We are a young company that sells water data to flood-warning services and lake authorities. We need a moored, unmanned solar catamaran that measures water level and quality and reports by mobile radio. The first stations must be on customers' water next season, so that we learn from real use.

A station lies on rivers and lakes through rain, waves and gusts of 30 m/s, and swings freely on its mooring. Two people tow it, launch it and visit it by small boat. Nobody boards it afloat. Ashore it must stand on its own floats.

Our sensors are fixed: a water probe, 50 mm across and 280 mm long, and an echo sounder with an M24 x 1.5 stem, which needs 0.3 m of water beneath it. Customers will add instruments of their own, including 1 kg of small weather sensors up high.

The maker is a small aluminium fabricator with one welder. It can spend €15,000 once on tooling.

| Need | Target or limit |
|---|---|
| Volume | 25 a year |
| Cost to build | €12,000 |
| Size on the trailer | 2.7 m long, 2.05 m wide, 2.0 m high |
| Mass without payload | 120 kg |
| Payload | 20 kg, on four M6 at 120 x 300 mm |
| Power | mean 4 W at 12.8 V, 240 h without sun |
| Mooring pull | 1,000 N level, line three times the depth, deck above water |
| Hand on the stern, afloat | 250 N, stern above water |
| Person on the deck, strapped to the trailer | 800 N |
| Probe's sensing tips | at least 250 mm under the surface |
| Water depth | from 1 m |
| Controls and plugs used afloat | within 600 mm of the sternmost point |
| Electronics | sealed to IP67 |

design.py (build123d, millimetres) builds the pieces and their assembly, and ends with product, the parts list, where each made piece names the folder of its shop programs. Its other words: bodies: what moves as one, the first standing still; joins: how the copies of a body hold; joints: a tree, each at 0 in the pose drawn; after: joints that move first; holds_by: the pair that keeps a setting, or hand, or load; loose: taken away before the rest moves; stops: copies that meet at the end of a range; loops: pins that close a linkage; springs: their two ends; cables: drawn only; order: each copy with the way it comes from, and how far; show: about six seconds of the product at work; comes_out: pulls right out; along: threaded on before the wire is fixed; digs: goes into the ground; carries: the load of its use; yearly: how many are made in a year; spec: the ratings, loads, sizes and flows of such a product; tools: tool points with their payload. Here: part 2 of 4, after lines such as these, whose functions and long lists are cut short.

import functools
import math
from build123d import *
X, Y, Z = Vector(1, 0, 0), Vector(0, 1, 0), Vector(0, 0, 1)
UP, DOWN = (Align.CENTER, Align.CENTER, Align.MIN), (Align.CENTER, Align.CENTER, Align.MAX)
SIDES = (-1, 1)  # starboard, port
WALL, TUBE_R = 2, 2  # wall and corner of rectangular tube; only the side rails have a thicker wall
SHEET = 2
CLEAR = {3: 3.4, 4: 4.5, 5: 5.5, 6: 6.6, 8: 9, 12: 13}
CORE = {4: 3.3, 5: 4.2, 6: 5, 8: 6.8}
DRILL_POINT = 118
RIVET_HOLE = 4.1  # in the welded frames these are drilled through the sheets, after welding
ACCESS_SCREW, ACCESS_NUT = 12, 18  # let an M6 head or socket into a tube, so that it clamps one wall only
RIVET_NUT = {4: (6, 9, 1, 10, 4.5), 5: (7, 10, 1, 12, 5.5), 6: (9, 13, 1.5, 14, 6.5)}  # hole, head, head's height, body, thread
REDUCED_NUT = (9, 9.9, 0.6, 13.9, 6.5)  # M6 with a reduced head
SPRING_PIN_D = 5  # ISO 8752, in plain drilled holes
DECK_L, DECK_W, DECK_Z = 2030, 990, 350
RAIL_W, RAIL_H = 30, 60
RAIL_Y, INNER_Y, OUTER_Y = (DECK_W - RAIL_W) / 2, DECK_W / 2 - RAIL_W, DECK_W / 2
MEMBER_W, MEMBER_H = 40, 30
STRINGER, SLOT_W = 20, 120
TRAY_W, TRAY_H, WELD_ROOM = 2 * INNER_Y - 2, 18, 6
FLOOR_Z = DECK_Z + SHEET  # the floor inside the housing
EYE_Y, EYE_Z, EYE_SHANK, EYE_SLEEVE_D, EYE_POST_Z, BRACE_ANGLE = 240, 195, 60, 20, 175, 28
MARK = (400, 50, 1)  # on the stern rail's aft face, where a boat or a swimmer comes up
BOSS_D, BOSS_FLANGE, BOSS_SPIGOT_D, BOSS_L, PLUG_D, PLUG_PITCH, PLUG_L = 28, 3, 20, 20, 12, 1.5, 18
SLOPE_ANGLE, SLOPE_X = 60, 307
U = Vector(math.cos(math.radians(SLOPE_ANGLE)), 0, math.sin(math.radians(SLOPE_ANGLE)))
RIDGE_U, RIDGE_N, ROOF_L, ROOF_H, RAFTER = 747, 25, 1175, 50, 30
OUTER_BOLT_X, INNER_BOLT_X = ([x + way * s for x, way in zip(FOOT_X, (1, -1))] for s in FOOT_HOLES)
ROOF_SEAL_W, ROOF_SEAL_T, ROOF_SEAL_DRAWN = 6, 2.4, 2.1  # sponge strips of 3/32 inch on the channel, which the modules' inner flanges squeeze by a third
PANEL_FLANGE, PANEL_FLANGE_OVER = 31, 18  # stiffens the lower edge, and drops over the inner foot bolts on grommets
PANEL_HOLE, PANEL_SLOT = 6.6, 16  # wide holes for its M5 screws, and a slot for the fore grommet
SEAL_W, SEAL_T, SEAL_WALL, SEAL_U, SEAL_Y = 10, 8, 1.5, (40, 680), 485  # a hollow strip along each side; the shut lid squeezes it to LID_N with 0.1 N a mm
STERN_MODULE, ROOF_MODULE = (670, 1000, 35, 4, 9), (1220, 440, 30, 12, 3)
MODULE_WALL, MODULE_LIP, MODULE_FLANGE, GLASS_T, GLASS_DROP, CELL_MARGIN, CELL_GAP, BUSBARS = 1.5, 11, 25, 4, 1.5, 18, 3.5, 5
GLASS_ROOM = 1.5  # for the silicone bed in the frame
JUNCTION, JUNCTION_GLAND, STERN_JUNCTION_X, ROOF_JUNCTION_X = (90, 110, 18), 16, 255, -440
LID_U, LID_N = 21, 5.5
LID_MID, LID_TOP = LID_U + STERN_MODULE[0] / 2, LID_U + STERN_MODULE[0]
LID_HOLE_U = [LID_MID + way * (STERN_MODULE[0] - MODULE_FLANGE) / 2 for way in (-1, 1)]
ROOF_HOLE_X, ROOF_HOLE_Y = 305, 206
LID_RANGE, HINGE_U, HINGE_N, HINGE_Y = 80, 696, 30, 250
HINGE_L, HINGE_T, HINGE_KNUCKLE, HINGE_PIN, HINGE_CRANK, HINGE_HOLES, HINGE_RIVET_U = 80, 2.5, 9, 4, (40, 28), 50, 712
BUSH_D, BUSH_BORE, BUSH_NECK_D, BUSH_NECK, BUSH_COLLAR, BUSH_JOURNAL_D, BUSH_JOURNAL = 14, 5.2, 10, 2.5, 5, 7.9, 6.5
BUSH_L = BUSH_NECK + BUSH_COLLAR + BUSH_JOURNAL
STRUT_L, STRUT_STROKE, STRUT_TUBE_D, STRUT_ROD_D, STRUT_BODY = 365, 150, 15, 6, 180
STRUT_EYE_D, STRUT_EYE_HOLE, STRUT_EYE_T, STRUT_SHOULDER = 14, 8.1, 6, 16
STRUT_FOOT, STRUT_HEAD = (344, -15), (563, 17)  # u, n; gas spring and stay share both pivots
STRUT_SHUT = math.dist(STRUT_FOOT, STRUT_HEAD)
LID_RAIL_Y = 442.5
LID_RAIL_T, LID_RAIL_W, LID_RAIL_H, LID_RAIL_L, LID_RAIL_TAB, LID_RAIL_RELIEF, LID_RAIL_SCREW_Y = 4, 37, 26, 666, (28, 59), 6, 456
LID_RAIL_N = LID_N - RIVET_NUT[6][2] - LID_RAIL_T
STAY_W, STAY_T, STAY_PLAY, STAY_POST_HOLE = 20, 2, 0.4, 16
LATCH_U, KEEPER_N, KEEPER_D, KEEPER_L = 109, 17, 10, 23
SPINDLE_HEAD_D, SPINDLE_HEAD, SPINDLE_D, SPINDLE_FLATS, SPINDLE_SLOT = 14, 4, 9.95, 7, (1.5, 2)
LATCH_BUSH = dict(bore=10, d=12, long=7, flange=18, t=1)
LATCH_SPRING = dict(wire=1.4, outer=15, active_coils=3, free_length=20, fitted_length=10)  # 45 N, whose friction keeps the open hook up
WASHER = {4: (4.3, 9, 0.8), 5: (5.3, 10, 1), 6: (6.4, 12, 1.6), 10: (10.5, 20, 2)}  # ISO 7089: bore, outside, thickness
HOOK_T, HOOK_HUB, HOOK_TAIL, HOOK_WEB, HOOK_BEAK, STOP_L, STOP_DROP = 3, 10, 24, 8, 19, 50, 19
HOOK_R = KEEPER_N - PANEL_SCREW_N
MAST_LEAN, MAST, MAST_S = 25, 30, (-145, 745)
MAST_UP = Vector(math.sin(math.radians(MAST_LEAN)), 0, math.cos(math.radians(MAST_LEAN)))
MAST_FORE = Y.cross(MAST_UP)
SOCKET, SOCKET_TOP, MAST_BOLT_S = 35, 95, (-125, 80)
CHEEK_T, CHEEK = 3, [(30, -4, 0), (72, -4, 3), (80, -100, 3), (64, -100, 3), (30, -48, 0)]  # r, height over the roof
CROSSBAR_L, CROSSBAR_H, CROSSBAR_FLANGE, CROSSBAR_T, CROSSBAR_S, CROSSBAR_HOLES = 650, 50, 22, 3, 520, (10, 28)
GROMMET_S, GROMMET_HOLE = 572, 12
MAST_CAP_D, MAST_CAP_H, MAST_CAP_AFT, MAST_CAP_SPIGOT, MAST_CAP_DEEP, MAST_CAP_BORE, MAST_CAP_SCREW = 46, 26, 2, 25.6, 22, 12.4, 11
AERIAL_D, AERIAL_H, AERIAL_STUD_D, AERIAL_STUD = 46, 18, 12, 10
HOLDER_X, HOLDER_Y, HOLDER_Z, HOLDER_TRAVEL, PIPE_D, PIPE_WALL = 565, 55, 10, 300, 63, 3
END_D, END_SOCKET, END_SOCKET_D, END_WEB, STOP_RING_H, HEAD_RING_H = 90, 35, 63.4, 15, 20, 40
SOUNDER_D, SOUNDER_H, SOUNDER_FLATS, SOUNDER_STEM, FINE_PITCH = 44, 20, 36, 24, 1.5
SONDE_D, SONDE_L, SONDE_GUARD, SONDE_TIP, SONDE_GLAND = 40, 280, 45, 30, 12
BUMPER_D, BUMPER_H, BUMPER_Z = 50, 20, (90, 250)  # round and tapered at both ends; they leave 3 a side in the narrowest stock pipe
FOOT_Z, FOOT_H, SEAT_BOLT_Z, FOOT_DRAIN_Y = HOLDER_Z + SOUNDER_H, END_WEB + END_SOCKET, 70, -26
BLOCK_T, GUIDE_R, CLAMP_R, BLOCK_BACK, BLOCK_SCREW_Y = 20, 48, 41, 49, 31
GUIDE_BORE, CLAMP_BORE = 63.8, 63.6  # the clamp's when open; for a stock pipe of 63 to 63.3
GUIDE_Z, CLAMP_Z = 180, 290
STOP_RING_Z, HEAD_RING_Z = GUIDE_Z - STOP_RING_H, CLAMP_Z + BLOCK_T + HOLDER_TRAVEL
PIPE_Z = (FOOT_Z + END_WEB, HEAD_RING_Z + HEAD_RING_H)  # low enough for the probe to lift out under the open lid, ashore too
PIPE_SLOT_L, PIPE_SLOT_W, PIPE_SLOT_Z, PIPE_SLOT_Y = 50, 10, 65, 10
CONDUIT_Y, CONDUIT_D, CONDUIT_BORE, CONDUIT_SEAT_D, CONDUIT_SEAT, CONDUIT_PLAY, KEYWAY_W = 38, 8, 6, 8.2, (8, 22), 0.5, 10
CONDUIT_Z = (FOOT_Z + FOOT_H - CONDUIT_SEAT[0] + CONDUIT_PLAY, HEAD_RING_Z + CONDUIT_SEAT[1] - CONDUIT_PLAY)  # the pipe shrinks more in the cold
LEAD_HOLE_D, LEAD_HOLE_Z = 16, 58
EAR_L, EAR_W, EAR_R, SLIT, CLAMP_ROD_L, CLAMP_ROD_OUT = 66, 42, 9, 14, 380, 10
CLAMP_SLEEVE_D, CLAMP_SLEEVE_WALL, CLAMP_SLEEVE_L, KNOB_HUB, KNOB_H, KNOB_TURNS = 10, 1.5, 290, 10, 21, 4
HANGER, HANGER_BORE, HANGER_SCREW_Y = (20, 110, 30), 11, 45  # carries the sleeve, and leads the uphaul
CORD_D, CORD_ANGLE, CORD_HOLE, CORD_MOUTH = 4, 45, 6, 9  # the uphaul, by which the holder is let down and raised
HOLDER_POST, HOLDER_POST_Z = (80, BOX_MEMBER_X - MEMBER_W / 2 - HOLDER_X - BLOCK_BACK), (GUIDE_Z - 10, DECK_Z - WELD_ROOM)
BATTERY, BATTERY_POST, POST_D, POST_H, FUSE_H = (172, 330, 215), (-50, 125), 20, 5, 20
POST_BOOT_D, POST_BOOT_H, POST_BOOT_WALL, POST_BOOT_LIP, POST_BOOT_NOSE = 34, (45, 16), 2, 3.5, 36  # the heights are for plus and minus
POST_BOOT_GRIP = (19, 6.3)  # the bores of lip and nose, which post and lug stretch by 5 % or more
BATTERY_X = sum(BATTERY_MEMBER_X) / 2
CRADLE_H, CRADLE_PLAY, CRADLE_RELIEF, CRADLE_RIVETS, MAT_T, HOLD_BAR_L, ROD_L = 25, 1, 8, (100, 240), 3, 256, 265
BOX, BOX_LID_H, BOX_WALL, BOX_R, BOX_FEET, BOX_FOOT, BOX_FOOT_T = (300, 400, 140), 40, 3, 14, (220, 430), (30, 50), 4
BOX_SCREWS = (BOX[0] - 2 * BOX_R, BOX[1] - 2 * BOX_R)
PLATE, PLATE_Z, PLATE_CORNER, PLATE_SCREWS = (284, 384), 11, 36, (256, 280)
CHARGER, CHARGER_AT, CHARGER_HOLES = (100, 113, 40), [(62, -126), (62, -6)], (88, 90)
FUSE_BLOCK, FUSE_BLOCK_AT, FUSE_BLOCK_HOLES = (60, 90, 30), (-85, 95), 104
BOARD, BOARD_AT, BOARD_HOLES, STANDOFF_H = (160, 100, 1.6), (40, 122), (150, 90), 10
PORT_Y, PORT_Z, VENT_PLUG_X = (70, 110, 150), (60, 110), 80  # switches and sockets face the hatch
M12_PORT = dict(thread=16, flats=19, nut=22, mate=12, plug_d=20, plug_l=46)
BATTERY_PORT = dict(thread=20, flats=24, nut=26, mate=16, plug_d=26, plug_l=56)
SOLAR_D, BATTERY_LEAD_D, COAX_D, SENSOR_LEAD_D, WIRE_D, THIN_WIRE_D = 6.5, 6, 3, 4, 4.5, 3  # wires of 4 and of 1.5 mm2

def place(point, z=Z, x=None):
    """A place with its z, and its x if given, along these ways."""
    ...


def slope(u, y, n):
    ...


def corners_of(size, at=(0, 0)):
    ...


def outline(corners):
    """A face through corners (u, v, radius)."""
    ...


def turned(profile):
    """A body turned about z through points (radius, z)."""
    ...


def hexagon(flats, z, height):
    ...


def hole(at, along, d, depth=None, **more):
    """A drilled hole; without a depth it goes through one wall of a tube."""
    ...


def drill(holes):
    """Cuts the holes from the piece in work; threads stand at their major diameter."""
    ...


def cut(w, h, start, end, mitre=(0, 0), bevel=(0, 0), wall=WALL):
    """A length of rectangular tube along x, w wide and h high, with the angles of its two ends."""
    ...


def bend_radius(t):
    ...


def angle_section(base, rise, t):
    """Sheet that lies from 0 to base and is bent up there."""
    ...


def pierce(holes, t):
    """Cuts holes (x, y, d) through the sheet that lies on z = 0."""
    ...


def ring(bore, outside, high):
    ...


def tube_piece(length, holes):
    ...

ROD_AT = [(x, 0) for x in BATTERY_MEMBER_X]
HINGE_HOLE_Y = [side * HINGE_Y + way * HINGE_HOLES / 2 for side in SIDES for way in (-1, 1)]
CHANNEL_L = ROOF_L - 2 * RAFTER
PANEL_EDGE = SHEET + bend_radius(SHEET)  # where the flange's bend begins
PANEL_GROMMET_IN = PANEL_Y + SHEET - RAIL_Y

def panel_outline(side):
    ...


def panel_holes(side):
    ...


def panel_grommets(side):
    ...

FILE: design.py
def panel_grommet_holes(side, y):
    aft, fore = (side * (x - SLOPE_X) for x in INNER_BOLT_X)
    with BuildSketch() as holes:
        with Locations((aft, y)):
            Circle(GROMMET_HOLE / 2)
        with Locations((fore, y)):
            SlotOverall(PANEL_SLOT, GROMMET_HOLE)
    return holes.sketch


def side_panel(side):
    first, last = panel_grommets(side)
    with BuildPart() as panel:
        extrude(panel_outline(side), SHEET, dir=Z)
        extrude(Plane((first - PANEL_FLANGE_OVER, 2 * PANEL_EDGE, 0), x_dir=-Y, z_dir=-X) * angle_section(2 * PANEL_EDGE, PANEL_FLANGE, SHEET), last - first + 2 * PANEL_FLANGE_OVER, dir=X)
        pierce(panel_holes(side), SHEET)
        extrude(Plane.XZ * panel_grommet_holes(side, PANEL_GROMMET_IN), SHEET, dir=Y, mode=Mode.SUBTRACT)
    return panel.part


def make_starboard_side_panel():
    return side_panel(-1)


def make_port_side_panel():
    return side_panel(1)


# ======== Lid fittings
LID_RAIL_EDGE_Y, LID_RAIL_LEG = LID_RAIL_Y - LID_RAIL_W, LID_RAIL_L - 2 * (LID_RAIL_TAB[0] + LID_RAIL_RELIEF)
LID_RAIL_HOLES = [(u - LID_MID, LID_RAIL_SCREW_Y - LID_RAIL_EDGE_Y, CLEAR[6]) for u in LID_HOLE_U]


def lid_rail_leg_holes(side):
    """For the pivot of gas spring and stay, and for the keeper pin."""
    return [hole((side * (u - LID_MID), LID_RAIL_W, n - LID_RAIL_N), -Y, CLEAR[5], LID_RAIL_T + 3) for u, n in (STRUT_HEAD, (LATCH_U, KEEPER_N))]


def lid_rail_base():
    """A tab at each end puts the screw in line with gas spring and latch, so that they don't twist the module's flange."""
    flat, end, leg = LID_RAIL_W - bend_radius(LID_RAIL_T) - LID_RAIL_T, LID_RAIL_L / 2, LID_RAIL_LEG / 2
    tab, floor = leg + LID_RAIL_RELIEF, flat - LID_RAIL_RELIEF
    half = [(end, 0, 3), (end, LID_RAIL_TAB[1], 5), (tab, LID_RAIL_TAB[1], 5), (tab, floor, 2.5), (leg, floor, 2.5), (leg, flat, 0)]
    return outline([*half, *[(-x, y, r) for x, y, r in half[::-1]]])


def lid_rail(side):
    with BuildPart() as rail:
        extrude(Plane.YZ * angle_section(LID_RAIL_W, LID_RAIL_H, LID_RAIL_T), LID_RAIL_LEG / 2, both=True)
        extrude(lid_rail_base(), LID_RAIL_T, dir=Z)
        pierce(LID_RAIL_HOLES, LID_RAIL_T)
        drill(lid_rail_leg_holes(side))
    return rail.part


def make_starboard_lid_rail():
    return lid_rail(-1)


def make_port_lid_rail():
    return lid_rail(1)


def make_pivot_bush():
    """A stay runs on its neck, a gas spring's eye on its journal; the collar keeps them apart."""
    bore, neck, collar, journal, shoulder = BUSH_BORE / 2, BUSH_NECK_D / 2, BUSH_D / 2, BUSH_JOURNAL_D / 2, BUSH_NECK + BUSH_COLLAR
    with BuildPart() as bush:
        add(turned([(bore, 0), (neck - 0.3, 0), (neck, 0.3), (neck, BUSH_NECK), (collar, BUSH_NECK), (collar, shoulder), (journal, shoulder), (journal, BUSH_L - 0.3), (journal - 0.3, BUSH_L), (bore, BUSH_L)]))
    return bush.part


def stay_reach():
    """From the pivot on the open lid to the stay's post."""
    hinge = Axis(slope(HINGE_U, 0, HINGE_N), Y)
    head = hinge.position + (slope(STRUT_HEAD[0], 0, STRUT_HEAD[1]) - hinge.position).rotate(hinge, LID_RANGE)
    return (head - slope(STRUT_FOOT[0], 0, STRUT_FOOT[1])).length


def make_lid_stay():
    """The far end of its slot stops the lid before the gas spring runs out."""
    first, last = STRUT_SHUT - 4, stay_reach() - STAY_PLAY / 2
    with BuildPart() as stay:
        with BuildSketch():
            SlotCenterPoint((last / 2, 0), (last, 0), STAY_W)
            SlotCenterPoint(((first + last) / 2, 0), (last, 0), BUSH_NECK_D + STAY_PLAY, mode=Mode.SUBTRACT)
            Circle((BUSH_NECK_D + STAY_PLAY) / 2, mode=Mode.SUBTRACT)
        extrude(amount=STAY_T)
    return stay.part


STAY_POST_D, STAY_POST_L = STAY_POST_HOLE - 0.1, OUTER_Y - LID_RAIL_Y - BUSH_L - WASHER[5][2]
STAY_POST_TAP = hole((0, 0, 0), Z, CORE[5], 20, tap=5, tap_depth=16)


def tapped_pin(d, length, tap):
    with BuildPart() as pin:
        Cylinder(d / 2, length, align=UP)
        chamfer(pin.edges().filter_by(GeomType.CIRCLE), 0.5)
        drill([tap])
    return pin.part


def make_stay_post():
    """Welded through both walls of a steep rafter; carries the feet of gas spring and stay."""
    return tapped_pin(STAY_POST_D, STAY_POST_L, STAY_POST_TAP)


KEEPER_TAP = hole((0, 0, 0), Z, CORE[5], 15, tap=5, tap_depth=11.5)


def make_keeper_pin():
    return tapped_pin(KEEPER_D, KEEPER_L, KEEPER_TAP)


LATCH_WASHER_Z = RAFTER + 2 * LATCH_BUSH["t"]
SPINDLE_SHOULDER = LATCH_WASHER_Z + WASHER[10][2] + LATCH_SPRING["fitted_length"]
SPINDLE_L = SPINDLE_SHOULDER + HOOK_T - 0.2
SPINDLE_TAP = hole((0, 0, SPINDLE_L), -Z, CORE[4], 14, tap=4, tap_depth=11)


def make_latch_spindle():
    """z runs inboard from under the slotted head; two flats drive the hook."""
    head, shank = SPINDLE_HEAD_D / 2, SPINDLE_D / 2
    with BuildPart() as spindle:
        add(turned([(0, -SPINDLE_HEAD), (head - 1, -SPINDLE_HEAD), (head, 1 - SPINDLE_HEAD), (head, 0), (shank, 0), (shank, SPINDLE_L - 0.3), (shank - 0.3, SPINDLE_L), (0, SPINDLE_L)]))
        with Locations(*[(0, way * (SPINDLE_FLATS + SPINDLE_D) / 2, SPINDLE_SHOULDER) for way in (-1, 1)]):
            Box(SPINDLE_D, SPINDLE_D, HOOK_T, align=UP, mode=Mode.SUBTRACT)
        with Locations((0, 0, -SPINDLE_HEAD)):
            Box(2 * SPINDLE_HEAD_D, *SPINDLE_SLOT, align=UP, mode=Mode.SUBTRACT)
        drill([SPINDLE_TAP])
    return spindle.part


def make_latch_hook():
    """x points to the keeper pin; the straight beak draws the lid onto its seal as it turns, and the tail meets the stop pin when open."""
    pin = KEEPER_D / 2
    throat, back = HOOK_R + pin, pin + HOOK_WEB + 4
    corners = [
        (-HOOK_TAIL, -HOOK_HUB, 2), (HOOK_HUB + 2, -HOOK_HUB, 8), (2 * HOOK_HUB + 2, pin, 6), (throat, pin, pin - 1), (throat, -HOOK_BEAK, 3),
        (throat + HOOK_WEB, -HOOK_BEAK, 4), (throat + HOOK_WEB, back, 12), (HOOK_HUB, back, 20), (-HOOK_TAIL, 0, 4),
    ]
    with BuildPart() as hook:
        extrude(outline(corners), HOOK_T, dir=Z)
        with BuildSketch():
            Circle(SPINDLE_D / 2 + 0.1)
            Rectangle(2 * SPINDLE_D, SPINDLE_FLATS + 0.2, mode=Mode.INTERSECT)
        extrude(amount=HOOK_T, mode=Mode.SUBTRACT)
    return hook.part


def make_latch_spring():
    outer = LATCH_SPRING["outer"]
    return ring(outer - 2 * LATCH_SPRING["wire"], outer, LATCH_SPRING["fitted_length"])


# ======== Mast: the tubes lie along x, with z to the stern
MAST_CUT, SOCKET_CUT = cut(MAST, MAST, *MAST_S), cut(SOCKET, SOCKET, MAST_S[0], SOCKET_TOP)
CROSSBAR_BOLT_S = [CROSSBAR_S - CROSSBAR_H / 2 + y for y in CROSSBAR_HOLES]
SOCKET_HOLES = [hole((s, 0, SOCKET / 2), -Z, CLEAR[6]) for s in MAST_BOLT_S]
MAST_HOLES = [
    *[hole((s, 0, MAST / 2), -Z, REDUCED_NUT[0]) for s in MAST_BOLT_S],
    *[hole((s, 0, MAST / 2), -Z, RIVET_NUT[5][0]) for s in CROSSBAR_BOLT_S],
    hole((GROMMET_S, 0, MAST / 2), -Z, GROMMET_HOLE),
    hole((MAST_S[1] - MAST_CAP_SCREW, MAST / 2, 0), -Y, CLEAR[3]),  # for the cap's screw, to port
]


def make_mast():
    return tube_piece(MAST_CUT, MAST_HOLES)


def make_mast_socket():
    return tube_piece(SOCKET_CUT, SOCKET_HOLES)


def make_mast_cheek():
    with BuildPart() as cheek:
        extrude(outline(CHEEK), CHEEK_T, dir=Z)
    return cheek.part


CROSSBAR_NOTCH = (MAST + 1, CROSSBAR_H - 3 * CROSSBAR_T)


def make_crossbar():
    """An instrument arm of angle section, notched so that it keys on the mast."""
    with BuildPart() as bar:
        extrude(Plane.YZ * angle_section(CROSSBAR_H, CROSSBAR_FLANGE, CROSSBAR_T), CROSSBAR_L / 2, both=True)
        with Locations((0, CROSSBAR_NOTCH[1], 0)):
            Box(CROSSBAR_NOTCH[0], CROSSBAR_H, CROSSBAR_FLANGE, align=(Align.CENTER, Align.MIN, Align.MIN), mode=Mode.SUBTRACT)
        pierce([(0, y, CLEAR[5]) for y in CROSSBAR_HOLES], CROSSBAR_T)
    return bar.part


MAST_END = Plane((0, 0, 0), x_dir=MAST_FORE, z_dir=MAST_UP)
AERIAL_SEAT = Vector(-MAST_CAP_AFT, 0, MAST_CAP_H)


def make_mast_cap():
    """Plugs the leaning mast and gives the aerial a level seat."""
    with BuildPart() as cap:
        with BuildSketch(MAST_END):
            RectangleRounded(MAST, MAST, TUBE_R)
        with BuildSketch(Plane(AERIAL_SEAT - 3 * Z)):
            RectangleRounded(MAST_CAP_D, MAST_CAP_D, MAST_CAP_D / 2 - 3)
        loft()
        extrude(cap.faces().sort_by(Axis.Z)[-1], 3)
        with BuildSketch(MAST_END):
            RectangleRounded(MAST_CAP_SPIGOT, MAST_CAP_SPIGOT, 1.5)
        extrude(amount=-MAST_CAP_DEEP)
        chamfer(cap.faces().sort_by(MAST_END.location.z_axis)[0].edges(), 1)
        with BuildLine() as cable_way:
            knee = MAST_UP * (AERIAL_SEAT.X / MAST_UP.X)
            FilletPolyline(AERIAL_SEAT, knee, -2 * MAST_CAP_DEEP * MAST_UP, radius=2 * MAST_CAP_BORE)
        with BuildSketch(Plane(AERIAL_SEAT)):
            Circle(MAST_CAP_BORE / 2)
        sweep(path=cable_way.line, mode=Mode.SUBTRACT)
        drill([hole(MAST_END.from_local_coords((0, MAST_CAP_SPIGOT / 2, -MAST_CAP_SCREW)), -Y, 2.3, MAST_CAP_SPIGOT / 2)])
    return cap.part


# ======== Probe holder
PIPE_L = PIPE_Z[1] - PIPE_Z[0]
RING_SCREW_Z = (STOP_RING_Z + STOP_RING_H / 2, HEAD_RING_Z + HEAD_RING_H / 2)
CORD_X, CORD_Y = CONDUIT_Y * math.cos(math.radians(CORD_ANGLE)), CONDUIT_Y * math.sin(math.radians(CORD_ANGLE))
PIPE_HOLES = [
    *[hole((way * PIPE_D / 2, 0, z - PIPE_Z[0]), -way * X, CLEAR[d], PIPE_WALL + 3) for z, d in ((SEAT_BOLT_Z, 6), *[(z, 4) for z in RING_SCREW_Z]) for way in (-1, 1)],
    hole((0, PIPE_D / 2, LEAD_HOLE_Z - PIPE_Z[0]), -Y, LEAD_HOLE_D, PIPE_WALL + 3),
]


def make_holder_pipe():
    with BuildPart() as pipe:
        Cylinder(PIPE_D / 2, PIPE_L, align=UP)
        Cylinder(PIPE_D / 2 - PIPE_WALL, PIPE_L, align=UP, mode=Mode.SUBTRACT)
        with BuildSketch(Plane.YZ):  # the current passes the probe through these slots
            with Locations(*[(way * PIPE_SLOT_Y, PIPE_SLOT_Z) for way in (-1, 1)]):
                SlotOverall(PIPE_SLOT_L, PIPE_SLOT_W, rotation=90)
        extrude(amount=PIPE_D, both=True, mode=Mode.SUBTRACT)
        drill(PIPE_HOLES)
    return pipe.part


FOOT_CUP_HOLES = [
    hole((0, FOOT_DRAIN_Y, 0), Z, 5, END_WEB + 3),
    *[hole((way * END_D / 2, 0, SEAT_BOLT_Z - FOOT_Z), -way * X, CLEAR[6], 16) for way in (-1, 1)],
    hole((0, CONDUIT_Y, FOOT_H), -Z, CONDUIT_SEAT_D, CONDUIT_SEAT[0], point=DRILL_POINT),
    hole((0, CONDUIT_Y, FOOT_H), -Z, CONDUIT_BORE, FOOT_Z + FOOT_H - LEAD_HOLE_Z),
    hole((0, END_D / 2, LEAD_HOLE_Z - FOOT_Z), -Y, LEAD_HOLE_D, 16),
]


def make_holder_foot():
    """The sounder is screwed in from below. One bolt holds the foot on the pipe, and the probe stands on it."""
    outer, socket, stem = END_D / 2, END_SOCKET_D / 2, SOUNDER_STEM / 2
    with BuildPart() as foot:
        add(turned([(stem, 0), (outer - 3, 0), (outer, 3), (outer, FOOT_H - 1), (outer - 1, FOOT_H), (socket + 1, FOOT_H), (socket, FOOT_H - 1), (socket, END_WEB), (stem, END_WEB)]))
        drill(FOOT_CUP_HOLES)
    return foot.part


def ring_screw_holes(high):
    """The screws stand in the pipe's holes as pins."""
    return [hole((way * END_D / 2, 0, high / 2), -way * X, CORE[4], 18, tap=4, tap_depth=15) for way in (-1, 1)]


STOP_RING_HOLES = [
    *ring_screw_holes(STOP_RING_H),
    hole((0, CONDUIT_Y, 0), Z, CONDUIT_SEAT_D, STOP_RING_H + 1),
    hole((CORD_X, CORD_Y, 0), Z, CLEAR[CORD_D], STOP_RING_H + 1),  # the uphaul is knotted under it
]
HEAD_RING_HOLES = [
    *ring_screw_holes(HEAD_RING_H),
    hole((0, CONDUIT_Y, 0), Z, CONDUIT_SEAT_D, CONDUIT_SEAT[1], point=DRILL_POINT),
    hole((0, CONDUIT_Y, HEAD_RING_H), -Z, CONDUIT_BORE, HEAD_RING_H - CONDUIT_SEAT[1] + 1, countersink=CORD_MOUTH),
]


def pipe_ring(high, holes):
    with BuildPart() as stop:
        add(ring(END_SOCKET_D, END_D, high))
        chamfer(stop.edges().filter_by(GeomType.CIRCLE), 1)
        drill(holes)
    return stop.part


def make_stop_ring():
    return pipe_ring(STOP_RING_H, STOP_RING_HOLES)


def make_head_ring():
    """Is the lower stop, and keeps the conduit in its seats."""
    return pipe_ring(HEAD_RING_H, HEAD_RING_HOLES)


def make_lead_conduit():
    return ring(CONDUIT_BORE, CONDUIT_D, CONDUIT_Z[1] - CONDUIT_Z[0])


def fairlead(at, along, length):
    """A hole for the uphaul, countersunk at both ends."""
    return [hole(Vector(at) + (1 - way) * length / 2 * along, way * along, CORD_HOLE, length / 2 + 1, countersink=CORD_MOUTH) for way in (1, -1)]


BLOCK_HOLES = [hole((-BLOCK_BACK, side * BLOCK_SCREW_Y, BLOCK_T / 2), X, CORE[6], 21, tap=6, tap_depth=17) for side in SIDES]
GUIDE_HOLES = BLOCK_HOLES + fairlead((CORD_X, CORD_Y, 0), Z, BLOCK_T)
CLAMP_HOLES = BLOCK_HOLES + [  # the rod lies on the craft's middle line
    hole((EAR_W / 2, HOLDER_Y, BLOCK_T / 2), -X, CLEAR[6], EAR_W / 2),
    hole((-EAR_W / 2, HOLDER_Y, BLOCK_T / 2), X, CORE[6], EAR_W / 2 + 2, tap=6, tap_depth=EAR_W / 2),
]


def block_outline(r, ears=False):
    with BuildSketch() as block:
        Circle(r)
        Rectangle(BLOCK_BACK, 2 * r, align=(Align.MAX, Align.CENTER))
        fillet(block.vertices().group_by(Axis.X)[0], 3)
        if ears:
            Rectangle(EAR_W, EAR_L, align=(Align.CENTER, Align.MIN))
            fillet([v for v in block.vertices() if abs(abs(v.X) - EAR_W / 2) < 0.01 and v.Y < EAR_L - 1], EAR_R)
            fillet(block.vertices().group_by(Axis.Y)[-1], 3)
    return block.sketch


def bored_block(face, bore):
    with BuildPart() as block:
        extrude(face, BLOCK_T, dir=Z)
        Cylinder(bore / 2, BLOCK_T, align=UP, mode=Mode.SUBTRACT)
        chamfer([e for e in block.edges().filter_by(GeomType.CIRCLE) if abs(e.radius - bore / 2) < 0.01], 1)
    return block.part


def make_guide_block():
    with BuildPart() as block:
        add(bored_block(block_outline(GUIDE_R), GUIDE_BORE))
        with BuildSketch():
            SlotCenterPoint((0, CONDUIT_Y / 2), (0, CONDUIT_Y), KEYWAY_W)
        extrude(amount=BLOCK_T, mode=Mode.SUBTRACT)
        drill(GUIDE_HOLES)
    return block.part


def make_clamp_block():
    """The conduit passes through its slit."""
    with BuildPart() as block:
        add(bored_block(block_outline(CLAMP_R, ears=True), CLAMP_BORE))
        Box(SLIT, EAR_L, BLOCK_T, align=(Align.CENTER, Align.MIN, Align.MIN), mode=Mode.SUBTRACT)
        drill(CLAMP_HOLES)
    return block.part


def make_clamp_sleeve():
    return ring(CLAMP_SLEEVE_D - 2 * CLAMP_SLEEVE_WALL, CLAMP_SLEEVE_D, CLAMP_SLEEVE_L)


CLAMP_ROD_Z, HANGER_Z = CLAMP_Z + BLOCK_T / 2, DECK_Z - MEMBER_H - RIVET_NUT[5][2] - HANGER[2] / 2
HANGER_CORD_Y = round(HOLDER_Y - CORD_Y)
HANGER_HOLES = [
    hole((-HANGER[0] / 2, 0, CLAMP_ROD_Z - HANGER_Z), X, HANGER_BORE, HANGER[0] + 1),
    *[h for side in SIDES for h in fairlead((-HANGER[0] / 2, side * HANGER_CORD_Y, CLAMP_ROD_Z - HANGER_Z), X, HANGER[0])],
    *[hole((0, side * HANGER_SCREW_Y, HANGER[2] / 2), -Z, CLEAR[5], HANGER[2] + 1) for side in SIDES],
]


def make_rod_hanger():
    with BuildPart() as hanger:
        Box(*HANGER)
        drill(HANGER_HOLES)
    return hanger.part


BLOCK_SCREW_AT = [(side * BLOCK_SCREW_Y, z + BLOCK_T / 2) for z in (GUIDE_Z, CLAMP_Z) for side in SIDES]
HOLDER_POST_CUT = cut(*HOLDER_POST, *HOLDER_POST_Z)
HOLDER_POST_HOLES = [hole((z, y, way * HOLDER_POST[1] / 2), -way * Z, d) for way, d in ((1, CLEAR[6]), (-1, ACCESS_SCREW)) for y, z in BLOCK_SCREW_AT]


def make_holder_post():
    return tube_piece(HOLDER_POST_CUT, HOLDER_POST_HOLES)


# ======== Battery and box fittings
CRADLE_FLAT = [size + 2 * CRADLE_PLAY - 2 * SHEET for size in BATTERY[:2]]
CRADLE_HOLES = [(x, y, RIVET_HOLE) for x, y in corners_of(CRADLE_RIVETS)]
HOLD_BAR_CUT = cut(STRINGER, STRINGER, -HOLD_BAR_L / 2, HOLD_BAR_L / 2)
HOLD_BAR_HOLES = [hole((x - BATTERY_X, 0, STRINGER / 2), -Z, CLEAR[6], STRINGER + 4) for x, _ in ROD_AT]


def make_battery_cradle():
    with BuildPart() as cradle:
        Box(*CRADLE_FLAT, SHEET, align=UP)
        for way in (X, Y, -X, -Y):
            out, along = CRADLE_FLAT if way.X else CRADLE_FLAT[::-1]
            extrude(Plane((0, 0, 0), x_dir=way, z_dir=way.cross(Z)) * angle_section(out / 2 + 2 * SHEET, CRADLE_H, SHEET), along / 2 - CRADLE_RELIEF, both=True)
        pierce(CRADLE_HOLES, SHEET)
    return cradle.part


def make_battery_mat():
    with BuildPart() as mat:
        with BuildSketch():
            RectangleRounded(CRADLE_FLAT[0] - 2, CRADLE_FLAT[1] - 2, 5)
        extrude(amount=MAT_T)
        pierce([(x, y, 12) for x, y, _ in CRADLE_HOLES], MAT_T)
    return mat.part


def make_hold_down_bar():
    return tube_piece(HOLD_BAR_CUT, HOLD_BAR_HOLES)


CHARGER_SCREW_AT = [p for at in CHARGER_AT for p in corners_of(CHARGER_HOLES, at)]
FUSE_SCREW_AT = [(FUSE_BLOCK_AT[0], FUSE_BLOCK_AT[1] + way * FUSE_BLOCK_HOLES / 2) for way in (-1, 1)]
STANDOFF_AT, PLATE_SCREW_AT = corners_of(BOARD_HOLES, BOARD_AT), corners_of(PLATE_SCREWS)
CLINCH_HOLE, STANDOFF_HOLE = 5.4, 4.2

def make_mounting_plate():
    with BuildPart() as plate:
        with BuildSketch() as blank:
            Rectangle(*PLATE)
            chamfer(blank.vertices(), PLATE_CORNER)
        extrude(amount=SHEET)
        pierce([(x, y, CLINCH_HOLE) for x, y in CHARGER_SCREW_AT + FUSE_SCREW_AT], SHEET)
        pierce([(x, y, STANDOFF_HOLE) for x, y in STANDOFF_AT], SHEET)
        pierce([(x, y, CLEAR[4]) for x, y in PLATE_SCREW_AT], SHEET)
        with Locations((-60, -75)):  # perforated for cable ties
            with GridLocations(20, 20, 5, 9):
                Box(6, 6, SHEET, align=UP, mode=Mode.SUBTRACT)
    return plate.part


BOARD_R, BOARD_HOLE_D = 3, 3.2


def make_logger_board():
    with BuildPart() as board:
        with BuildSketch():
            RectangleRounded(*BOARD[:2], BOARD_R)
        extrude(amount=BOARD[2])
        pierce([(x, y, BOARD_HOLE_D) for x, y in corners_of(BOARD_HOLES)], BOARD[2])
    return board.part


# ======== Bought units
def module_frame(size, holes):
    """A solar module lies on its rear flange, glass up."""
    length, width, depth = size[:3]
    with BuildPart() as frame:
        Box(length, width, depth, align=UP)
        Box(length - 2 * MODULE_FLANGE, width - 2 * MODULE_FLANGE, depth, align=UP, mode=Mode.SUBTRACT)
        with Locations((0, 0, MODULE_WALL)):
            Box(length - 2 * MODULE_LIP, width - 2 * MODULE_LIP, depth, align=UP, mode=Mode.SUBTRACT)
            Box(length - 2 * MODULE_WALL, width - 2 * MODULE_WALL, depth - MODULE_WALL - GLASS_DROP, align=UP, mode=Mode.SUBTRACT)
        pierce([(x, y, RIVET_NUT[6][0]) for x, y in holes], MODULE_WALL)
    return frame.part


def module_glass(size):
    with BuildPart() as glass:
        with Locations((0, 0, size[2] - GLASS_DROP)):
            Box(*[side - 2 * (MODULE_WALL + GLASS_ROOM) for side in size[:2]], GLASS_T, align=DOWN)
    return glass.part


def module_cells(size):
    pitch = [(size[k] - 2 * CELL_MARGIN + CELL_GAP) / size[3 + k] for k in (0, 1)]
    with BuildPart() as cells:
        with BuildSketch(Plane.XY.offset(size[2] - GLASS_DROP)):
            with GridLocations(*pitch, *size[3:]):
                Rectangle(pitch[0] - CELL_GAP, pitch[1] - CELL_GAP)
        extrude(amount=0.4)
    return cells.part


def module_busbars(size):
    """The ribbons that link the cells along the module's longer side."""
    across = int(size[1] < size[0])
    count = size[3 + across] * BUSBARS
    pitch, length = (size[across] - 2 * CELL_MARGIN + CELL_GAP) / count, size[1 - across] - 2 * CELL_MARGIN
    with BuildPart() as ribbons:
        with BuildSketch(Plane.XY.offset(size[2] - GLASS_DROP + 0.4)):
            with GridLocations(*((0, pitch, 1, count) if across else (pitch, 0, count, 1))):
                Rectangle(length, 1, rotation=0 if across else 90)
        extrude(amount=0.2)
    return ribbons.part


def junction_z(size):
    return size[2] - GLASS_DROP - GLASS_T - JUNCTION[2] / 2


def module_junction(size, x):
    with BuildPart() as junction:
        with Locations((x, 0, junction_z(size))):
            Box(*JUNCTION)
            fillet(junction.edges().filter_by(Axis.Z), 6)
            Cylinder(7, JUNCTION[1] + 2 * JUNCTION_GLAND, rotation=(90, 0, 0))
    return junction.part


LID_RAIL_SCREW_AT = [(u, side * LID_RAIL_SCREW_Y) for side in SIDES for u in LID_HOLE_U]
HINGE_SCREW_AT = [(LID_HOLE_U[1], y) for y in HINGE_HOLE_Y]


def make_stern_module_frame():
    return module_frame(STERN_MODULE, [(u - LID_MID, y) for u, y in LID_RAIL_SCREW_AT + HINGE_SCREW_AT])


def make_roof_module_frame():
    return module_frame(ROOF_MODULE, corners_of((2 * ROOF_HOLE_X, 2 * ROOF_HOLE_Y)))


def hinge_leaf(section, knuckles, holes):
    """The hinge lies on its axis y, with x up the steep face and z outward."""
    with BuildPart() as leaf:
        extrude(Plane.XZ * outline(section), HINGE_L / 2, both=True)
        Cylinder(HINGE_KNUCKLE / 2 + 0.3, HINGE_L, rotation=(90, 0, 0), mode=Mode.SUBTRACT)
        for y, length in knuckles:
            with Locations((0, y, 0)):
                Cylinder(HINGE_KNUCKLE / 2, length, rotation=(90, 0, 0))
            extrude(Plane.XZ.offset(-y) * outline(section), length / 2, both=True)
        drill(holes)
    return leaf.part


def make_hinge_fixed_leaf():
    under, back, crank = RIDGE_U - ROOF_H - HINGE_U, RIDGE_N - RAFTER - HINGE_N, HINGE_CRANK[0]
    section = [(under, 0, 0), (under - HINGE_T, 0, 0), (under - HINGE_T, back - HINGE_T, HINGE_T), (under + crank, back - HINGE_T, 0), (under + crank, back, 0), (under, back, 0)]
    holes = [hole((HINGE_RIVET_U - HINGE_U, way * HINGE_HOLES / 2, back), -Z, RIVET_HOLE, HINGE_T) for way in (-1, 1)]
    with BuildPart() as leaf:
        add(hinge_leaf(section, [(way * HINGE_L * 3 / 8, HINGE_L / 4) for way in (-1, 1)], holes))
        Cylinder(HINGE_PIN / 2, HINGE_L, rotation=(90, 0, 0))
    return leaf.part


def make_hinge_lid_leaf():
    top, back, crank = LID_TOP - HINGE_U, LID_N - RIVET_NUT[6][2] - HINGE_N, HINGE_CRANK[1]
    section = [(top, 0, 0), (top, back, 0), (top - crank, back, 0), (top - crank, back - HINGE_T, 0), (top + HINGE_T, back - HINGE_T, HINGE_T), (top + HINGE_T, 0, 0)]
    holes = [hole((LID_HOLE_U[1] - HINGE_U, way * HINGE_HOLES / 2, back), -Z, CLEAR[6], HINGE_T) for way in (-1, 1)]
    with BuildPart() as leaf:
        add(hinge_leaf(section, [(0, HINGE_L / 2 - 0.4)], holes))
        Cylinder(HINGE_PIN / 2 + 0.05, HINGE_L, rotation=(90, 0, 0), mode=Mode.SUBTRACT)
    return leaf.part


def strut_eye():
    """A gas spring's end: the eye lies about y, the shank runs up z."""
    with BuildPart() as eye:
        Cylinder(STRUT_EYE_D / 2, STRUT_EYE_T, rotation=(90, 0, 0))
        Box(0.8 * STRUT_EYE_D, STRUT_EYE_T, STRUT_SHOULDER - 3, align=UP)
        with Locations((0, 0, STRUT_SHOULDER)):
            Cylinder(0.45 * STRUT_EYE_D, 3, align=DOWN)
        Cylinder(STRUT_EYE_HOLE / 2, STRUT_EYE_T, rotation=(90, 0, 0), mode=Mode.SUBTRACT)
    return eye.part


def make_gas_spring_tube():
    tube, bore, start, end = STRUT_TUBE_D / 2, STRUT_ROD_D / 2 + 0.05, STRUT_SHOULDER, STRUT_SHOULDER + STRUT_BODY
    with BuildPart() as body:
        add(strut_eye())
        add(turned([(0, start), (tube - 2, start), (tube, start + 2), (tube, end - 1), (tube - 1, end), (bore, end), (bore, start + 6), (0, start + 6)]))
    return body.part


def make_gas_spring_rod():
    with BuildPart() as rod:
        add(strut_eye())
        with Locations((0, 0, STRUT_SHOULDER)):
            Cylinder(STRUT_ROD_D / 2, STRUT_L - STRUT_STROKE - 2 * STRUT_SHOULDER - 8, align=UP)
    return rod.part


def make_latch_bush():
    bore, body, flange, t = LATCH_BUSH["bore"] / 2, LATCH_BUSH["d"] / 2, LATCH_BUSH["flange"] / 2, LATCH_BUSH["t"]
    end = t - LATCH_BUSH["long"]
    with BuildPart() as bush:
        add(turned([(bore, end), (body - 0.5, end), (body, end + 0.8), (body, 0), (flange, 0), (flange, t), (bore + 0.3, t), (bore, t - 0.3)]))
    return bush.part


def make_lid_seal():
    """A soft, hollow D section, nearly as flat as the shut lid presses it."""
    with BuildPart() as seal:
        for inset, mode in ((0, Mode.ADD), (SEAL_WALL, Mode.SUBTRACT)):
            half, top, r = SEAL_W / 2 - inset, LID_N + 0.5 - inset, 2 * SEAL_WALL - inset
            extrude(Plane.YZ * outline([(-half, inset, 0), (half, inset, 0), (half, top, r), (-half, top, r)]), SEAL_U[1] - SEAL_U[0], dir=X, mode=mode)
    return seal.part


def make_roof_seal():
    """A sponge strip, nearly as flat as the module presses it."""
    with BuildPart() as seal:
        Box(CHANNEL_L - 2 * WELD_ROOM, ROOF_SEAL_W, ROOF_SEAL_DRAWN, align=UP)
    return seal.part


def make_aerial():
    with BuildPart() as aerial:
        Cylinder(AERIAL_D / 2, AERIAL_H, align=UP)
        fillet(aerial.edges().filter_by(GeomType.CIRCLE).sort_by(Axis.Z)[-1], AERIAL_H * 2 / 3)
        Cylinder(AERIAL_STUD_D / 2, AERIAL_STUD, align=DOWN)
    return aerial.part


def make_sounder():
    """Its body stands free under the foot, with two flats for a spanner."""
    with BuildPart() as sounder:
        add(turned([(0, 0), (SOUNDER_D / 2 - 2, 0), (SOUNDER_D / 2, 2), (SOUNDER_D / 2, SOUNDER_H), (SOUNDER_STEM / 2, SOUNDER_H), (SOUNDER_STEM / 2, SOUNDER_H + END_WEB), (0, SOUNDER_H + END_WEB)]))
        with Locations(*[(way * (SOUNDER_FLATS + SOUNDER_D) / 2, 0, SOUNDER_H) for way in (-1, 1)]):
            Box(SOUNDER_D, SOUNDER_D, 0.7 * SOUNDER_H, align=DOWN, mode=Mode.SUBTRACT)
    return sounder.part


def make_sonde():
    """Stands on its open guard, in which three tips sense temperature, oxygen and conductivity. It is lifted out by its lead, which has a strain member."""
    r, floor, rim, half = SONDE_D / 2, 4, BUMPER_D / 2, BUMPER_H / 2
    with BuildPart() as sonde:
        add(turned([(0, 0), (r - 2, 0), (r, 2), (r, SONDE_L - 2), (r - 2, SONDE_L), (6, SONDE_L), (5, SONDE_L + SONDE_GLAND), (0, SONDE_L + SONDE_GLAND)]))
        with Locations(*[(0, 0, z) for z in BUMPER_Z]):
            add(turned([(0, -half), (r, -half), (rim, rim - r - half), (rim, half + r - rim), (r, half), (0, half)]))
        with Locations((0, 0, floor)):
            Cylinder(r - 2, SONDE_GUARD - floor, align=UP, mode=Mode.SUBTRACT)
            with PolarLocations(0, 2, angular_range=180):
                Box(SONDE_D, r, SONDE_GUARD - floor, align=UP, mode=Mode.SUBTRACT)
        with Locations((0, 0, SONDE_GUARD)):
            with PolarLocations(10, 3, start_angle=30):
                Cylinder(6, SONDE_TIP, align=DOWN)
    return sonde.part


def make_star_knob():
    """DIN 6336, 32 with an M6 thread right through."""
    with BuildPart() as knob:
        with BuildSketch(Plane.XY.offset(KNOB_HUB)) as star:
            Circle(16)
            with PolarLocations(18, 7):
                Circle(5, mode=Mode.SUBTRACT)
            fillet(star.vertices(), 2)
        extrude(amount=KNOB_H - KNOB_HUB)
        Cylinder(6, KNOB_HUB, align=UP)
        pierce([(0, 0, 6)], KNOB_H)
    return knob.part


BATTERY_POST_AT = [(BATTERY_POST[0], side * BATTERY_POST[1]) for side in SIDES]  # plus, minus


def make_battery():
    with BuildPart() as battery:
        Box(*BATTERY, align=UP)
        fillet(battery.edges().filter_by(Axis.Z), 8)
        chamfer(battery.edges().group_by(Axis.Z)[-1], 3)
        with Locations(*[(x, y, BATTERY[2]) for x, y in BATTERY_POST_AT]):
            Cylinder(POST_D / 2, POST_H, align=UP)
        drill([hole((x, y, BATTERY[2] + POST_H), -Z, 8, 18) for x, y in BATTERY_POST_AT])
    return battery.part


def make_post_fuse():
    with BuildPart() as fuse:
        Box(22, 22, FUSE_H, align=UP)
        fillet(fuse.edges().filter_by(Axis.Z), 3)
        pierce([(0, 0, 8.4)], FUSE_H)
    return fuse.part


RING_D, RING_T, RING_NECK, RING_REACH, RING_RISE, RING_BARREL_D = 15, 1, 13.7, 27.2, 2.8, 6.7
POST_STUD_L, POST_STUD_IN, POST_NUT_THREAD = 45, 12, (4, 14)


def ring_terminal(bore):
    with BuildPart() as lug:
        Cylinder(RING_D / 2, RING_T, align=UP)
        Box(RING_NECK + 1, 4.8, RING_T, align=(Align.MIN, Align.CENTER, Align.MIN))
        with Locations(place((RING_REACH, 0, RING_RISE), X)):
            Cylinder(RING_BARREL_D / 2, RING_REACH - RING_NECK, align=DOWN)
        pierce([(0, 0, bore)], RING_T)
    return lug.part


def make_insulating_nut():
    """Its spigot keeps the terminal off the stud, so that all current passes through the fuse; its cap covers the stud."""
    flange, deep = POST_NUT_THREAD
    with BuildPart() as nut:
        add(turned([(0, -0.8), (5.1, -0.8), (5.1, 0), (10, 0), (10, flange), (0, flange)]))
        add(hexagon(14, flange, deep - 2))
        drill([hole((0, 0, -1), Z, 8, deep + 1)])
    return nut.part


def post_boot(high, lug):
    """Is threaded on its lead before the lug is crimped, packed with terminal grease and pulled over the tightened joint.
    Its lip grips the post and its nose the lug's barrel; lug is the lug's height over the battery."""
    outer, inner, lip = POST_BOOT_D / 2, POST_BOOT_D / 2 - POST_BOOT_WALL, POST_BOOT_GRIP[0] / 2
    with BuildPart() as boot:
        Cylinder(outer, high, align=UP)
        fillet(boot.edges().filter_by(GeomType.CIRCLE).sort_by(Axis.Z)[-1], 2 * POST_BOOT_WALL)
        with Locations(place((0, 0, lug + RING_RISE), X)):
            Cylinder(RING_BARREL_D / 2 + 1.5, POST_BOOT_NOSE, align=UP)
            Cylinder(POST_BOOT_GRIP[1] / 2, RING_REACH, align=UP, mode=Mode.SUBTRACT)
            Cylinder(BATTERY_LEAD_D / 2, POST_BOOT_NOSE, align=UP, mode=Mode.SUBTRACT)
        with BuildSketch(Plane.XZ):
            add(outline([(0, 0, 0), (lip, 0, 0), (lip, POST_BOOT_LIP, 0), (inner, POST_BOOT_LIP, 0), (inner, high - POST_BOOT_WALL, POST_BOOT_WALL), (0, high - POST_BOOT_WALL, 0)]))
        revolve(axis=Axis.Z, mode=Mode.SUBTRACT)
    return boot.part


def make_plus_boot():
    return post_boot(POST_BOOT_H[0], POST_H + FUSE_H)


def make_minus_boot():
    return post_boot(POST_BOOT_H[1], POST_H)


def box_port(side, column, row):
    return place((-BOX[0] / 2, side * PORT_Y[column], PORT_Z[row]), -X, Z)


SWITCHES = [box_port(-1, column, 1) for column in (2, 1, 0)]  # stern module, roof modules, battery
SOLAR_SOCKETS = [box_port(-1, 2, 0), box_port(-1, 1, 0), box_port(1, 0, 0)]  # stern module, starboard and port roof module
BATTERY_SOCKET = box_port(-1, 0, 0)
SENSOR_SOCKETS = [box_port(1, column, 1) for column in (0, 1, 2)]  # probe, sounder, payload
AERIAL_SOCKETS = [box_port(1, column, 0) for column in (1, 2)]  # mobile radio, satellites
VENT_PLUG = place((VENT_PLUG_X, BOX[1] / 2, PORT_Z[1]), Y, X)
BOX_PORTS = [*SOLAR_SOCKETS, *SENSOR_SOCKETS, VENT_PLUG]
BOX_SEAL_W, BOX_SEAL_GAP, BOX_SEAL_T = 2.4, 1.2, 1.7


def box_shell(height):
    """One half of the box, open upward, with a column in each corner."""
    with BuildPart() as shell:
        with BuildSketch():
            RectangleRounded(*BOX[:2], BOX_R)
        extrude(amount=height)
        with BuildSketch(Plane.XY.offset(BOX_WALL)):
            RectangleRounded(BOX[0] - 2 * BOX_WALL, BOX[1] - 2 * BOX_WALL, BOX_R - BOX_WALL)
            with Locations(*corners_of(BOX_SCREWS)):
                Circle(BOX_R - BOX_WALL + 0.5, mode=Mode.SUBTRACT)
        extrude(amount=height, mode=Mode.SUBTRACT)
    return shell.part


def box_rim():
    with BuildSketch() as rim:
        RectangleRounded(*BOX[:2], BOX_R)
        RectangleRounded(BOX[0] - 2 * BOX_SEAL_W, BOX[1] - 2 * BOX_SEAL_W, BOX_R - BOX_SEAL_W, mode=Mode.SUBTRACT)
    return rim.sketch


def make_box_base():
    with BuildPart() as base:
        add(box_shell(BOX[2]))
        with Locations(*corners_of((BOX_FEET[0], BOX[1]))):
            Box(*BOX_FOOT, BOX_FOOT_T, align=DOWN)
        drill([hole((x, y, 0), -Z, CLEAR[6], BOX_FOOT_T) for x, y in corners_of(BOX_FEET)])
        with Locations(*PLATE_SCREW_AT):
            Cylinder(6, PLATE_Z, align=UP)
        drill([hole((x, y, PLATE_Z), -Z, 4, PLATE_Z - 2) for x, y in PLATE_SCREW_AT])
        drill([hole((x, y, BOX[2]), -Z, 5, 15) for x, y in corners_of(BOX_SCREWS)])
        for places, d in ((BOX_PORTS, M12_PORT["thread"] + 0.2), ([BATTERY_SOCKET], BATTERY_PORT["thread"] + 0.2), (SWITCHES, 12.2), (AERIAL_SOCKETS, 6.5)):
            drill([hole(at.position, -at.z_axis.direction, d, BOX_WALL) for at in places])
    return base.part


def make_box_lid():
    with BuildPart() as lid:
        add(box_shell(BOX_LID_H))
        extrude(Plane.XY.offset(BOX_LID_H) * box_rim(), -BOX_SEAL_GAP, mode=Mode.SUBTRACT)
        pierce([(x, y, CLEAR[5]) for x, y in corners_of(BOX_SCREWS)], BOX_LID_H)
    return lid.part


def make_box_seal():
    with BuildPart() as seal:
        extrude(Plane.XY.offset(BOX_LID_H - BOX_SEAL_GAP) * box_rim(), BOX_SEAL_T)
    return seal.part


CHARGER_BODY, CHARGER_FLANGE = 76, 3


def make_charge_controller():
    with BuildPart() as controller:
        Box(*CHARGER[:2], CHARGER_FLANGE, align=UP)
        Box(CHARGER_BODY, *CHARGER[1:], align=UP)
        fillet(controller.edges().group_by(Axis.Z)[-1].filter_by(Axis.Y), 8)
        pierce([(x, y, CLEAR[4]) for x, y in corners_of(CHARGER_HOLES)], CHARGER_FLANGE)
    return controller.part


def make_fuse_block():
    with BuildPart() as block:
        Box(*FUSE_BLOCK, align=UP)
        fillet(block.edges().filter_by(Axis.Z), 5)
        Box(20, FUSE_BLOCK_HOLES + 12, CHARGER_FLANGE, align=UP)
        pierce([(0, way * FUSE_BLOCK_HOLES / 2, CLEAR[4]) for way in (-1, 1)], CHARGER_FLANGE)
    return block.part


SWITCH_DEEP, BOOT_NUT = 30, 5


def make_switch():
    with BuildPart() as switch:
        with Locations((0, 0, -BOX_WALL)):
            Box(32, 22, SWITCH_DEEP - BOX_WALL, align=DOWN)
        add(turned([(0, -BOX_WALL), (6, -BOX_WALL), (6, 7), (2, 7), (3, 23), (0, 24)]))
    return switch.part


def make_switch_boot():
    """The lever is worked through this skin, which is moulded onto the switch's nut."""
    with BuildPart() as boot:
        add(turned([(6.2, BOOT_NUT), (8, BOOT_NUT), (7.5, 10), (4.5, 13), (4.5, 25), (0, 27), (0, 24.5), (3.3, 24.5), (3.3, 11), (6.2, 8)]))
    return boot.part


PORT_THREAD, SOCKET_NOSE, SOCKET_DEEP, PLUG_DEEP, PORT_NUT_H, SOCKET_CAP_L = 9, 14, 9, 8, 5, 8


def panel_socket(sizes):
    body, mate, floor = sizes["thread"] / 2, sizes["mate"] / 2, SOCKET_NOSE - SOCKET_DEEP
    with BuildPart() as socket:
        add(turned([(0, -PORT_THREAD), (body, -PORT_THREAD), (body, SOCKET_NOSE), (mate, SOCKET_NOSE), (mate, floor), (0, floor)]))
        add(hexagon(sizes["flats"], 0, 4))
    return socket.part


def cable_plug(sizes):
    mate, grip, long = sizes["mate"] / 2, sizes["plug_d"] / 2, sizes["plug_l"]
    with BuildPart() as plug:
        add(turned([(0, -PLUG_DEEP), (mate, -PLUG_DEEP), (mate, 0), (grip, 0), (grip, long - 12), (grip - 2.5, long - 10), (mate, long), (0, long)]))
    return plug.part


def make_socket_cap():
    mate, grip = M12_PORT["mate"] / 2, M12_PORT["thread"] / 2
    with BuildPart() as cap:
        add(turned([(0, -PLUG_DEEP), (mate, -PLUG_DEEP), (mate, 0), (grip, 0), (grip, SOCKET_CAP_L - 1), (grip - 1, SOCKET_CAP_L), (0, SOCKET_CAP_L)]))
    return cap.part


SMA_D, SMA_PITCH, SMA_NOSE, SMA_GRIP, SMA_TAIL, SMA_PLUG_L = 6.35, 25.4 / 36, 8.4, 5, 15, 15  # SMA: 1/4-36 UNS


def make_aerial_socket():
    """Comes through the wall from inside, and seals with the ring in its flange."""
    with BuildPart() as socket:
        add(turned([(0, -SMA_TAIL), (2.2, -SMA_TAIL), (2.2, -BOX_WALL), (SMA_D / 2, -BOX_WALL), (SMA_D / 2, SMA_NOSE), (0, SMA_NOSE)]))
        add(hexagon(11, -BOX_WALL - 2.5, 2.5))
    return socket.part


def make_aerial_plug():
    with BuildPart() as plug:
        add(hexagon(8, -SMA_GRIP, 8))
        Cylinder(2.5, SMA_PLUG_L, align=UP)
        Cylinder(SMA_D / 2, SMA_GRIP, align=DOWN, mode=Mode.SUBTRACT)
    return plug.part


def make_box_vent():
    body = M12_PORT["thread"] / 2
    with BuildPart() as vent:
        add(turned([(0, -PORT_THREAD), (body, -PORT_THREAD), (body, 9), (0, 9)]))
        add(hexagon(M12_PORT["flats"], 0, 5))
    return vent.part


def panel_nut(d, flats, high):
    with BuildPart() as nut:
        add(hexagon(flats, 0, high))
        pierce([(0, 0, d)], high)
    return nut.part


def p_clip(sizes):
    """Its screw stands on z; the cable runs along y on the +x side."""
    d, w, t, reach = (sizes[key] for key in ("d", "w", "t", "reach"))
    with BuildPart() as clip:
        with BuildSketch(Plane.XZ):
            with Locations((reach, d / 2 + t)):
                Circle(d / 2 + t)
            with Locations((-w / 2, 0)):
                Rectangle(reach + w / 2, 2 * t, align=(Align.MIN, Align.MIN))
            with Locations((reach, d / 2 + t)):
                Circle(d / 2, mode=Mode.SUBTRACT)
        extrude(amount=w / 2, both=True)
        pierce([(0, 0, sizes["hole"])], 2 * t)
    return clip.part


def make_grommet():
    neck = GROMMET_HOLE / 2
    with BuildPart() as grommet:
        add(turned([(0, 2), (neck + 1, 2), (neck + 2, 0), (neck, 0), (neck, -WALL), (neck + 1, -WALL), (neck, -WALL - 2), (neck - 2, -WALL - 2), (neck - 2, 1), (0, 1)]))
    return grommet.part


def make_panel_grommet():
    """Pushed in from below; its bore takes an M8 bolt."""
    neck, bore = GROMMET_HOLE / 2, 4
    with BuildPart() as grommet:
        add(turned([(bore, 2), (neck, 2), (neck + 1, 0), (neck, 0), (neck, -SHEET), (neck + 2, -SHEET), (neck + 2, -SHEET - 2), (bore + 1.5, -SHEET - 2), (bore, -SHEET - 0.5)]))
    return grommet.part


def make_hull_plug():
    with BuildPart() as plug:
        add(turned([(0, -PLUG_L), (PLUG_D / 2, -PLUG_L), (PLUG_D / 2, 0), (8.5, 0), (8.5, 2.5), (7.5, 3.5), (0, 3.5)]))
        add(hexagon(6, -2, 6), mode=Mode.SUBTRACT)
    return plug.part


def make_mooring_eye():
    """DIN 580 M12, with a long shank."""
    with BuildPart() as eye:
        with Locations((0, 0, 26)):
            Torus(21, 6, rotation=(90, 0, 0))
        split(bisect_by=Plane.XY, keep=Keep.TOP)
        add(turned([(0, -EYE_SHANK), (5, -EYE_SHANK), (6, 1 - EYE_SHANK), (6, 0), (15, 0), (15, 4.5), (3.5, 10), (0, 10)]))
    return eye.part


def make_boarding_mark():
    """Forbids boarding, and gives the stern's limit."""
    with BuildPart() as mark:
        with BuildSketch():
            RectangleRounded(*MARK[:2], 5)
        extrude(amount=MARK[2])
    return mark.part


# ======== Fasteners
BUTTON = {3: (5.7, 1.65, 2), 4: (7.6, 2.2, 2.5), 5: (9.5, 2.75, 3), 6: (10.5, 3.3, 4), 8: (14, 4.4, 5)}  # ISO 7380: head, height, key
HEXAGON_HEAD = {6: (10, 4), 8: (13, 5.3)}  # ISO 4017: flats, height
LOCK_NUT = {5: (8, 4.7, 6.2), 6: (10, 5.2, 7), 8: (13, 6.8, 9.2), 12: (18, 10.8, 14.4)}  # ISO 7040: flats, hexagon, height


@functools.cache
def screw(d, length):
    head, high, key = BUTTON[d]
    with BuildPart() as body:
        with BuildSketch(Plane.XZ):
            with BuildLine():
                Polyline((0.2 * head, high), (0, high), (0, -length), (0.4 * d, -length), (d / 2, 0.1 * d - length), (d / 2, 0), (head / 2, 0), (head / 2, 0.15 * high))
                ThreePointArc((head / 2, 0.15 * high), (0.37 * head, 0.68 * high), (0.2 * head, high))
            make_face()
        revolve(axis=Axis.Z)
        add(hexagon(key, 0.4 * high, high), mode=Mode.SUBTRACT)
    return body.part


@functools.cache
def bolt(d, length):
    flats, high = HEXAGON_HEAD[d]
    with BuildPart() as body:
        add(threaded_rod(d, length))
        Cylinder(d / 2, d, align=DOWN)
        add(hexagon(flats, 0, high))
    return body.part


@functools.cache
def lock_nut(d):
    flats, body, high = LOCK_NUT[d]
    with BuildPart() as nut:
        add(hexagon(flats, 0, body))
        add(turned([(0, body), (0.47 * flats, body), (0.4 * flats, high), (0, high)]))
        pierce([(0, 0, d)], high)
    return nut.part


def blind_rivet(grip):
    """A sealed rivet of 4, with a closed end, as set."""
    with BuildPart() as rivet:
        add(turned([(0, 0.5), (1.2, 0.5), (1.2, 1.7), (2.8, 1.35), (4.2, 0.6), (4.2, 0), (2, 0), (2, -grip), (2.9, -grip - 0.4), (2.9, -grip - 1.8), (2, -9), (0, -9.5)]))
    return rivet.part


def rivet_nut(d, sizes=None, closed=False):
    hole_d, head, high, body, thread = sizes or RIVET_NUT[d]
    r, neck = hole_d / 2 - 0.02, d / 2 + 0.3
    end = [(d / 2, -body), (0, -body), (0, -body - 2), (r, -body - 2)] if closed else [(d / 2, -body), (r, -body)]
    with BuildPart() as nut:
        add(turned([(r, 0), (head / 2, 0), (head / 2, high), (neck, high), (neck, thread - body), (d / 2, thread - body), *end]))
    return nut.part


def make_cap_screw():
    """ISO 7049, 2.9 x 9.5."""
    with BuildPart() as body:
        add(turned([(0, -9.5), (0.3, -9.5), (1.45, -7.2), (1.45, 0), (2.75, 0), (2.75, 1.4), (1.8, 2.4), (0, 2.4)]))
        with Locations((0, 0, 1.2)):
            with PolarLocations(0, 2, angular_range=180):
                Box(3, 0.6, 2, align=UP, mode=Mode.SUBTRACT)
    return body.part


def make_clinch_nut():
    with BuildPart() as nut:
        add(turned([(2, -0.9), (CLINCH_HOLE / 2, -0.9), (CLINCH_HOLE / 2, 0), (3.95, 0), (3.95, 2), (2, 2)]))
    return nut.part


def spring_pin(length):
    with BuildPart() as pin:
        Cylinder(SPRING_PIN_D / 2, length, align=UP)
        chamfer(pin.edges().filter_by(GeomType.CIRCLE), 0.5)
        pierce([(0, 0, SPRING_PIN_D - 2)], length)
        Box(SPRING_PIN_D, 0.6, length, align=(Align.MIN, Align.CENTER, Align.MIN), mode=Mode.SUBTRACT)
    return pin.part


def threaded_rod(d, length):
    with BuildPart() as body:
        Cylinder(d / 2, length, align=DOWN)
        chamfer(body.edges().filter_by(GeomType.CIRCLE), 0.1 * d)
    return body.part


# ======== Places of the copies: starboard before port, aft before fore
RAIL_Z, RAIL_BOTTOM, MEMBER_Z = DECK_Z - RAIL_H / 2, DECK_Z - RAIL_H, DECK_Z - MEMBER_H / 2


def on_rails(xs, z, way=Z):
    return [place((x, side * RAIL_Y, z), way, X) for side in SIDES for x in xs]


def on_floor(points, z=FLOOR_Z, way=Z):
    return [place((x, y, z), way, X) for x, y in points]


def both_ends(x):
    return x, DECK_L - x


def across(point, side, y, outward=1, x=U):
    """A place at y on that side of the craft, with its z outboard or inboard."""
    return place((point.X, side * y, point.Z), outward * side * Y, x)
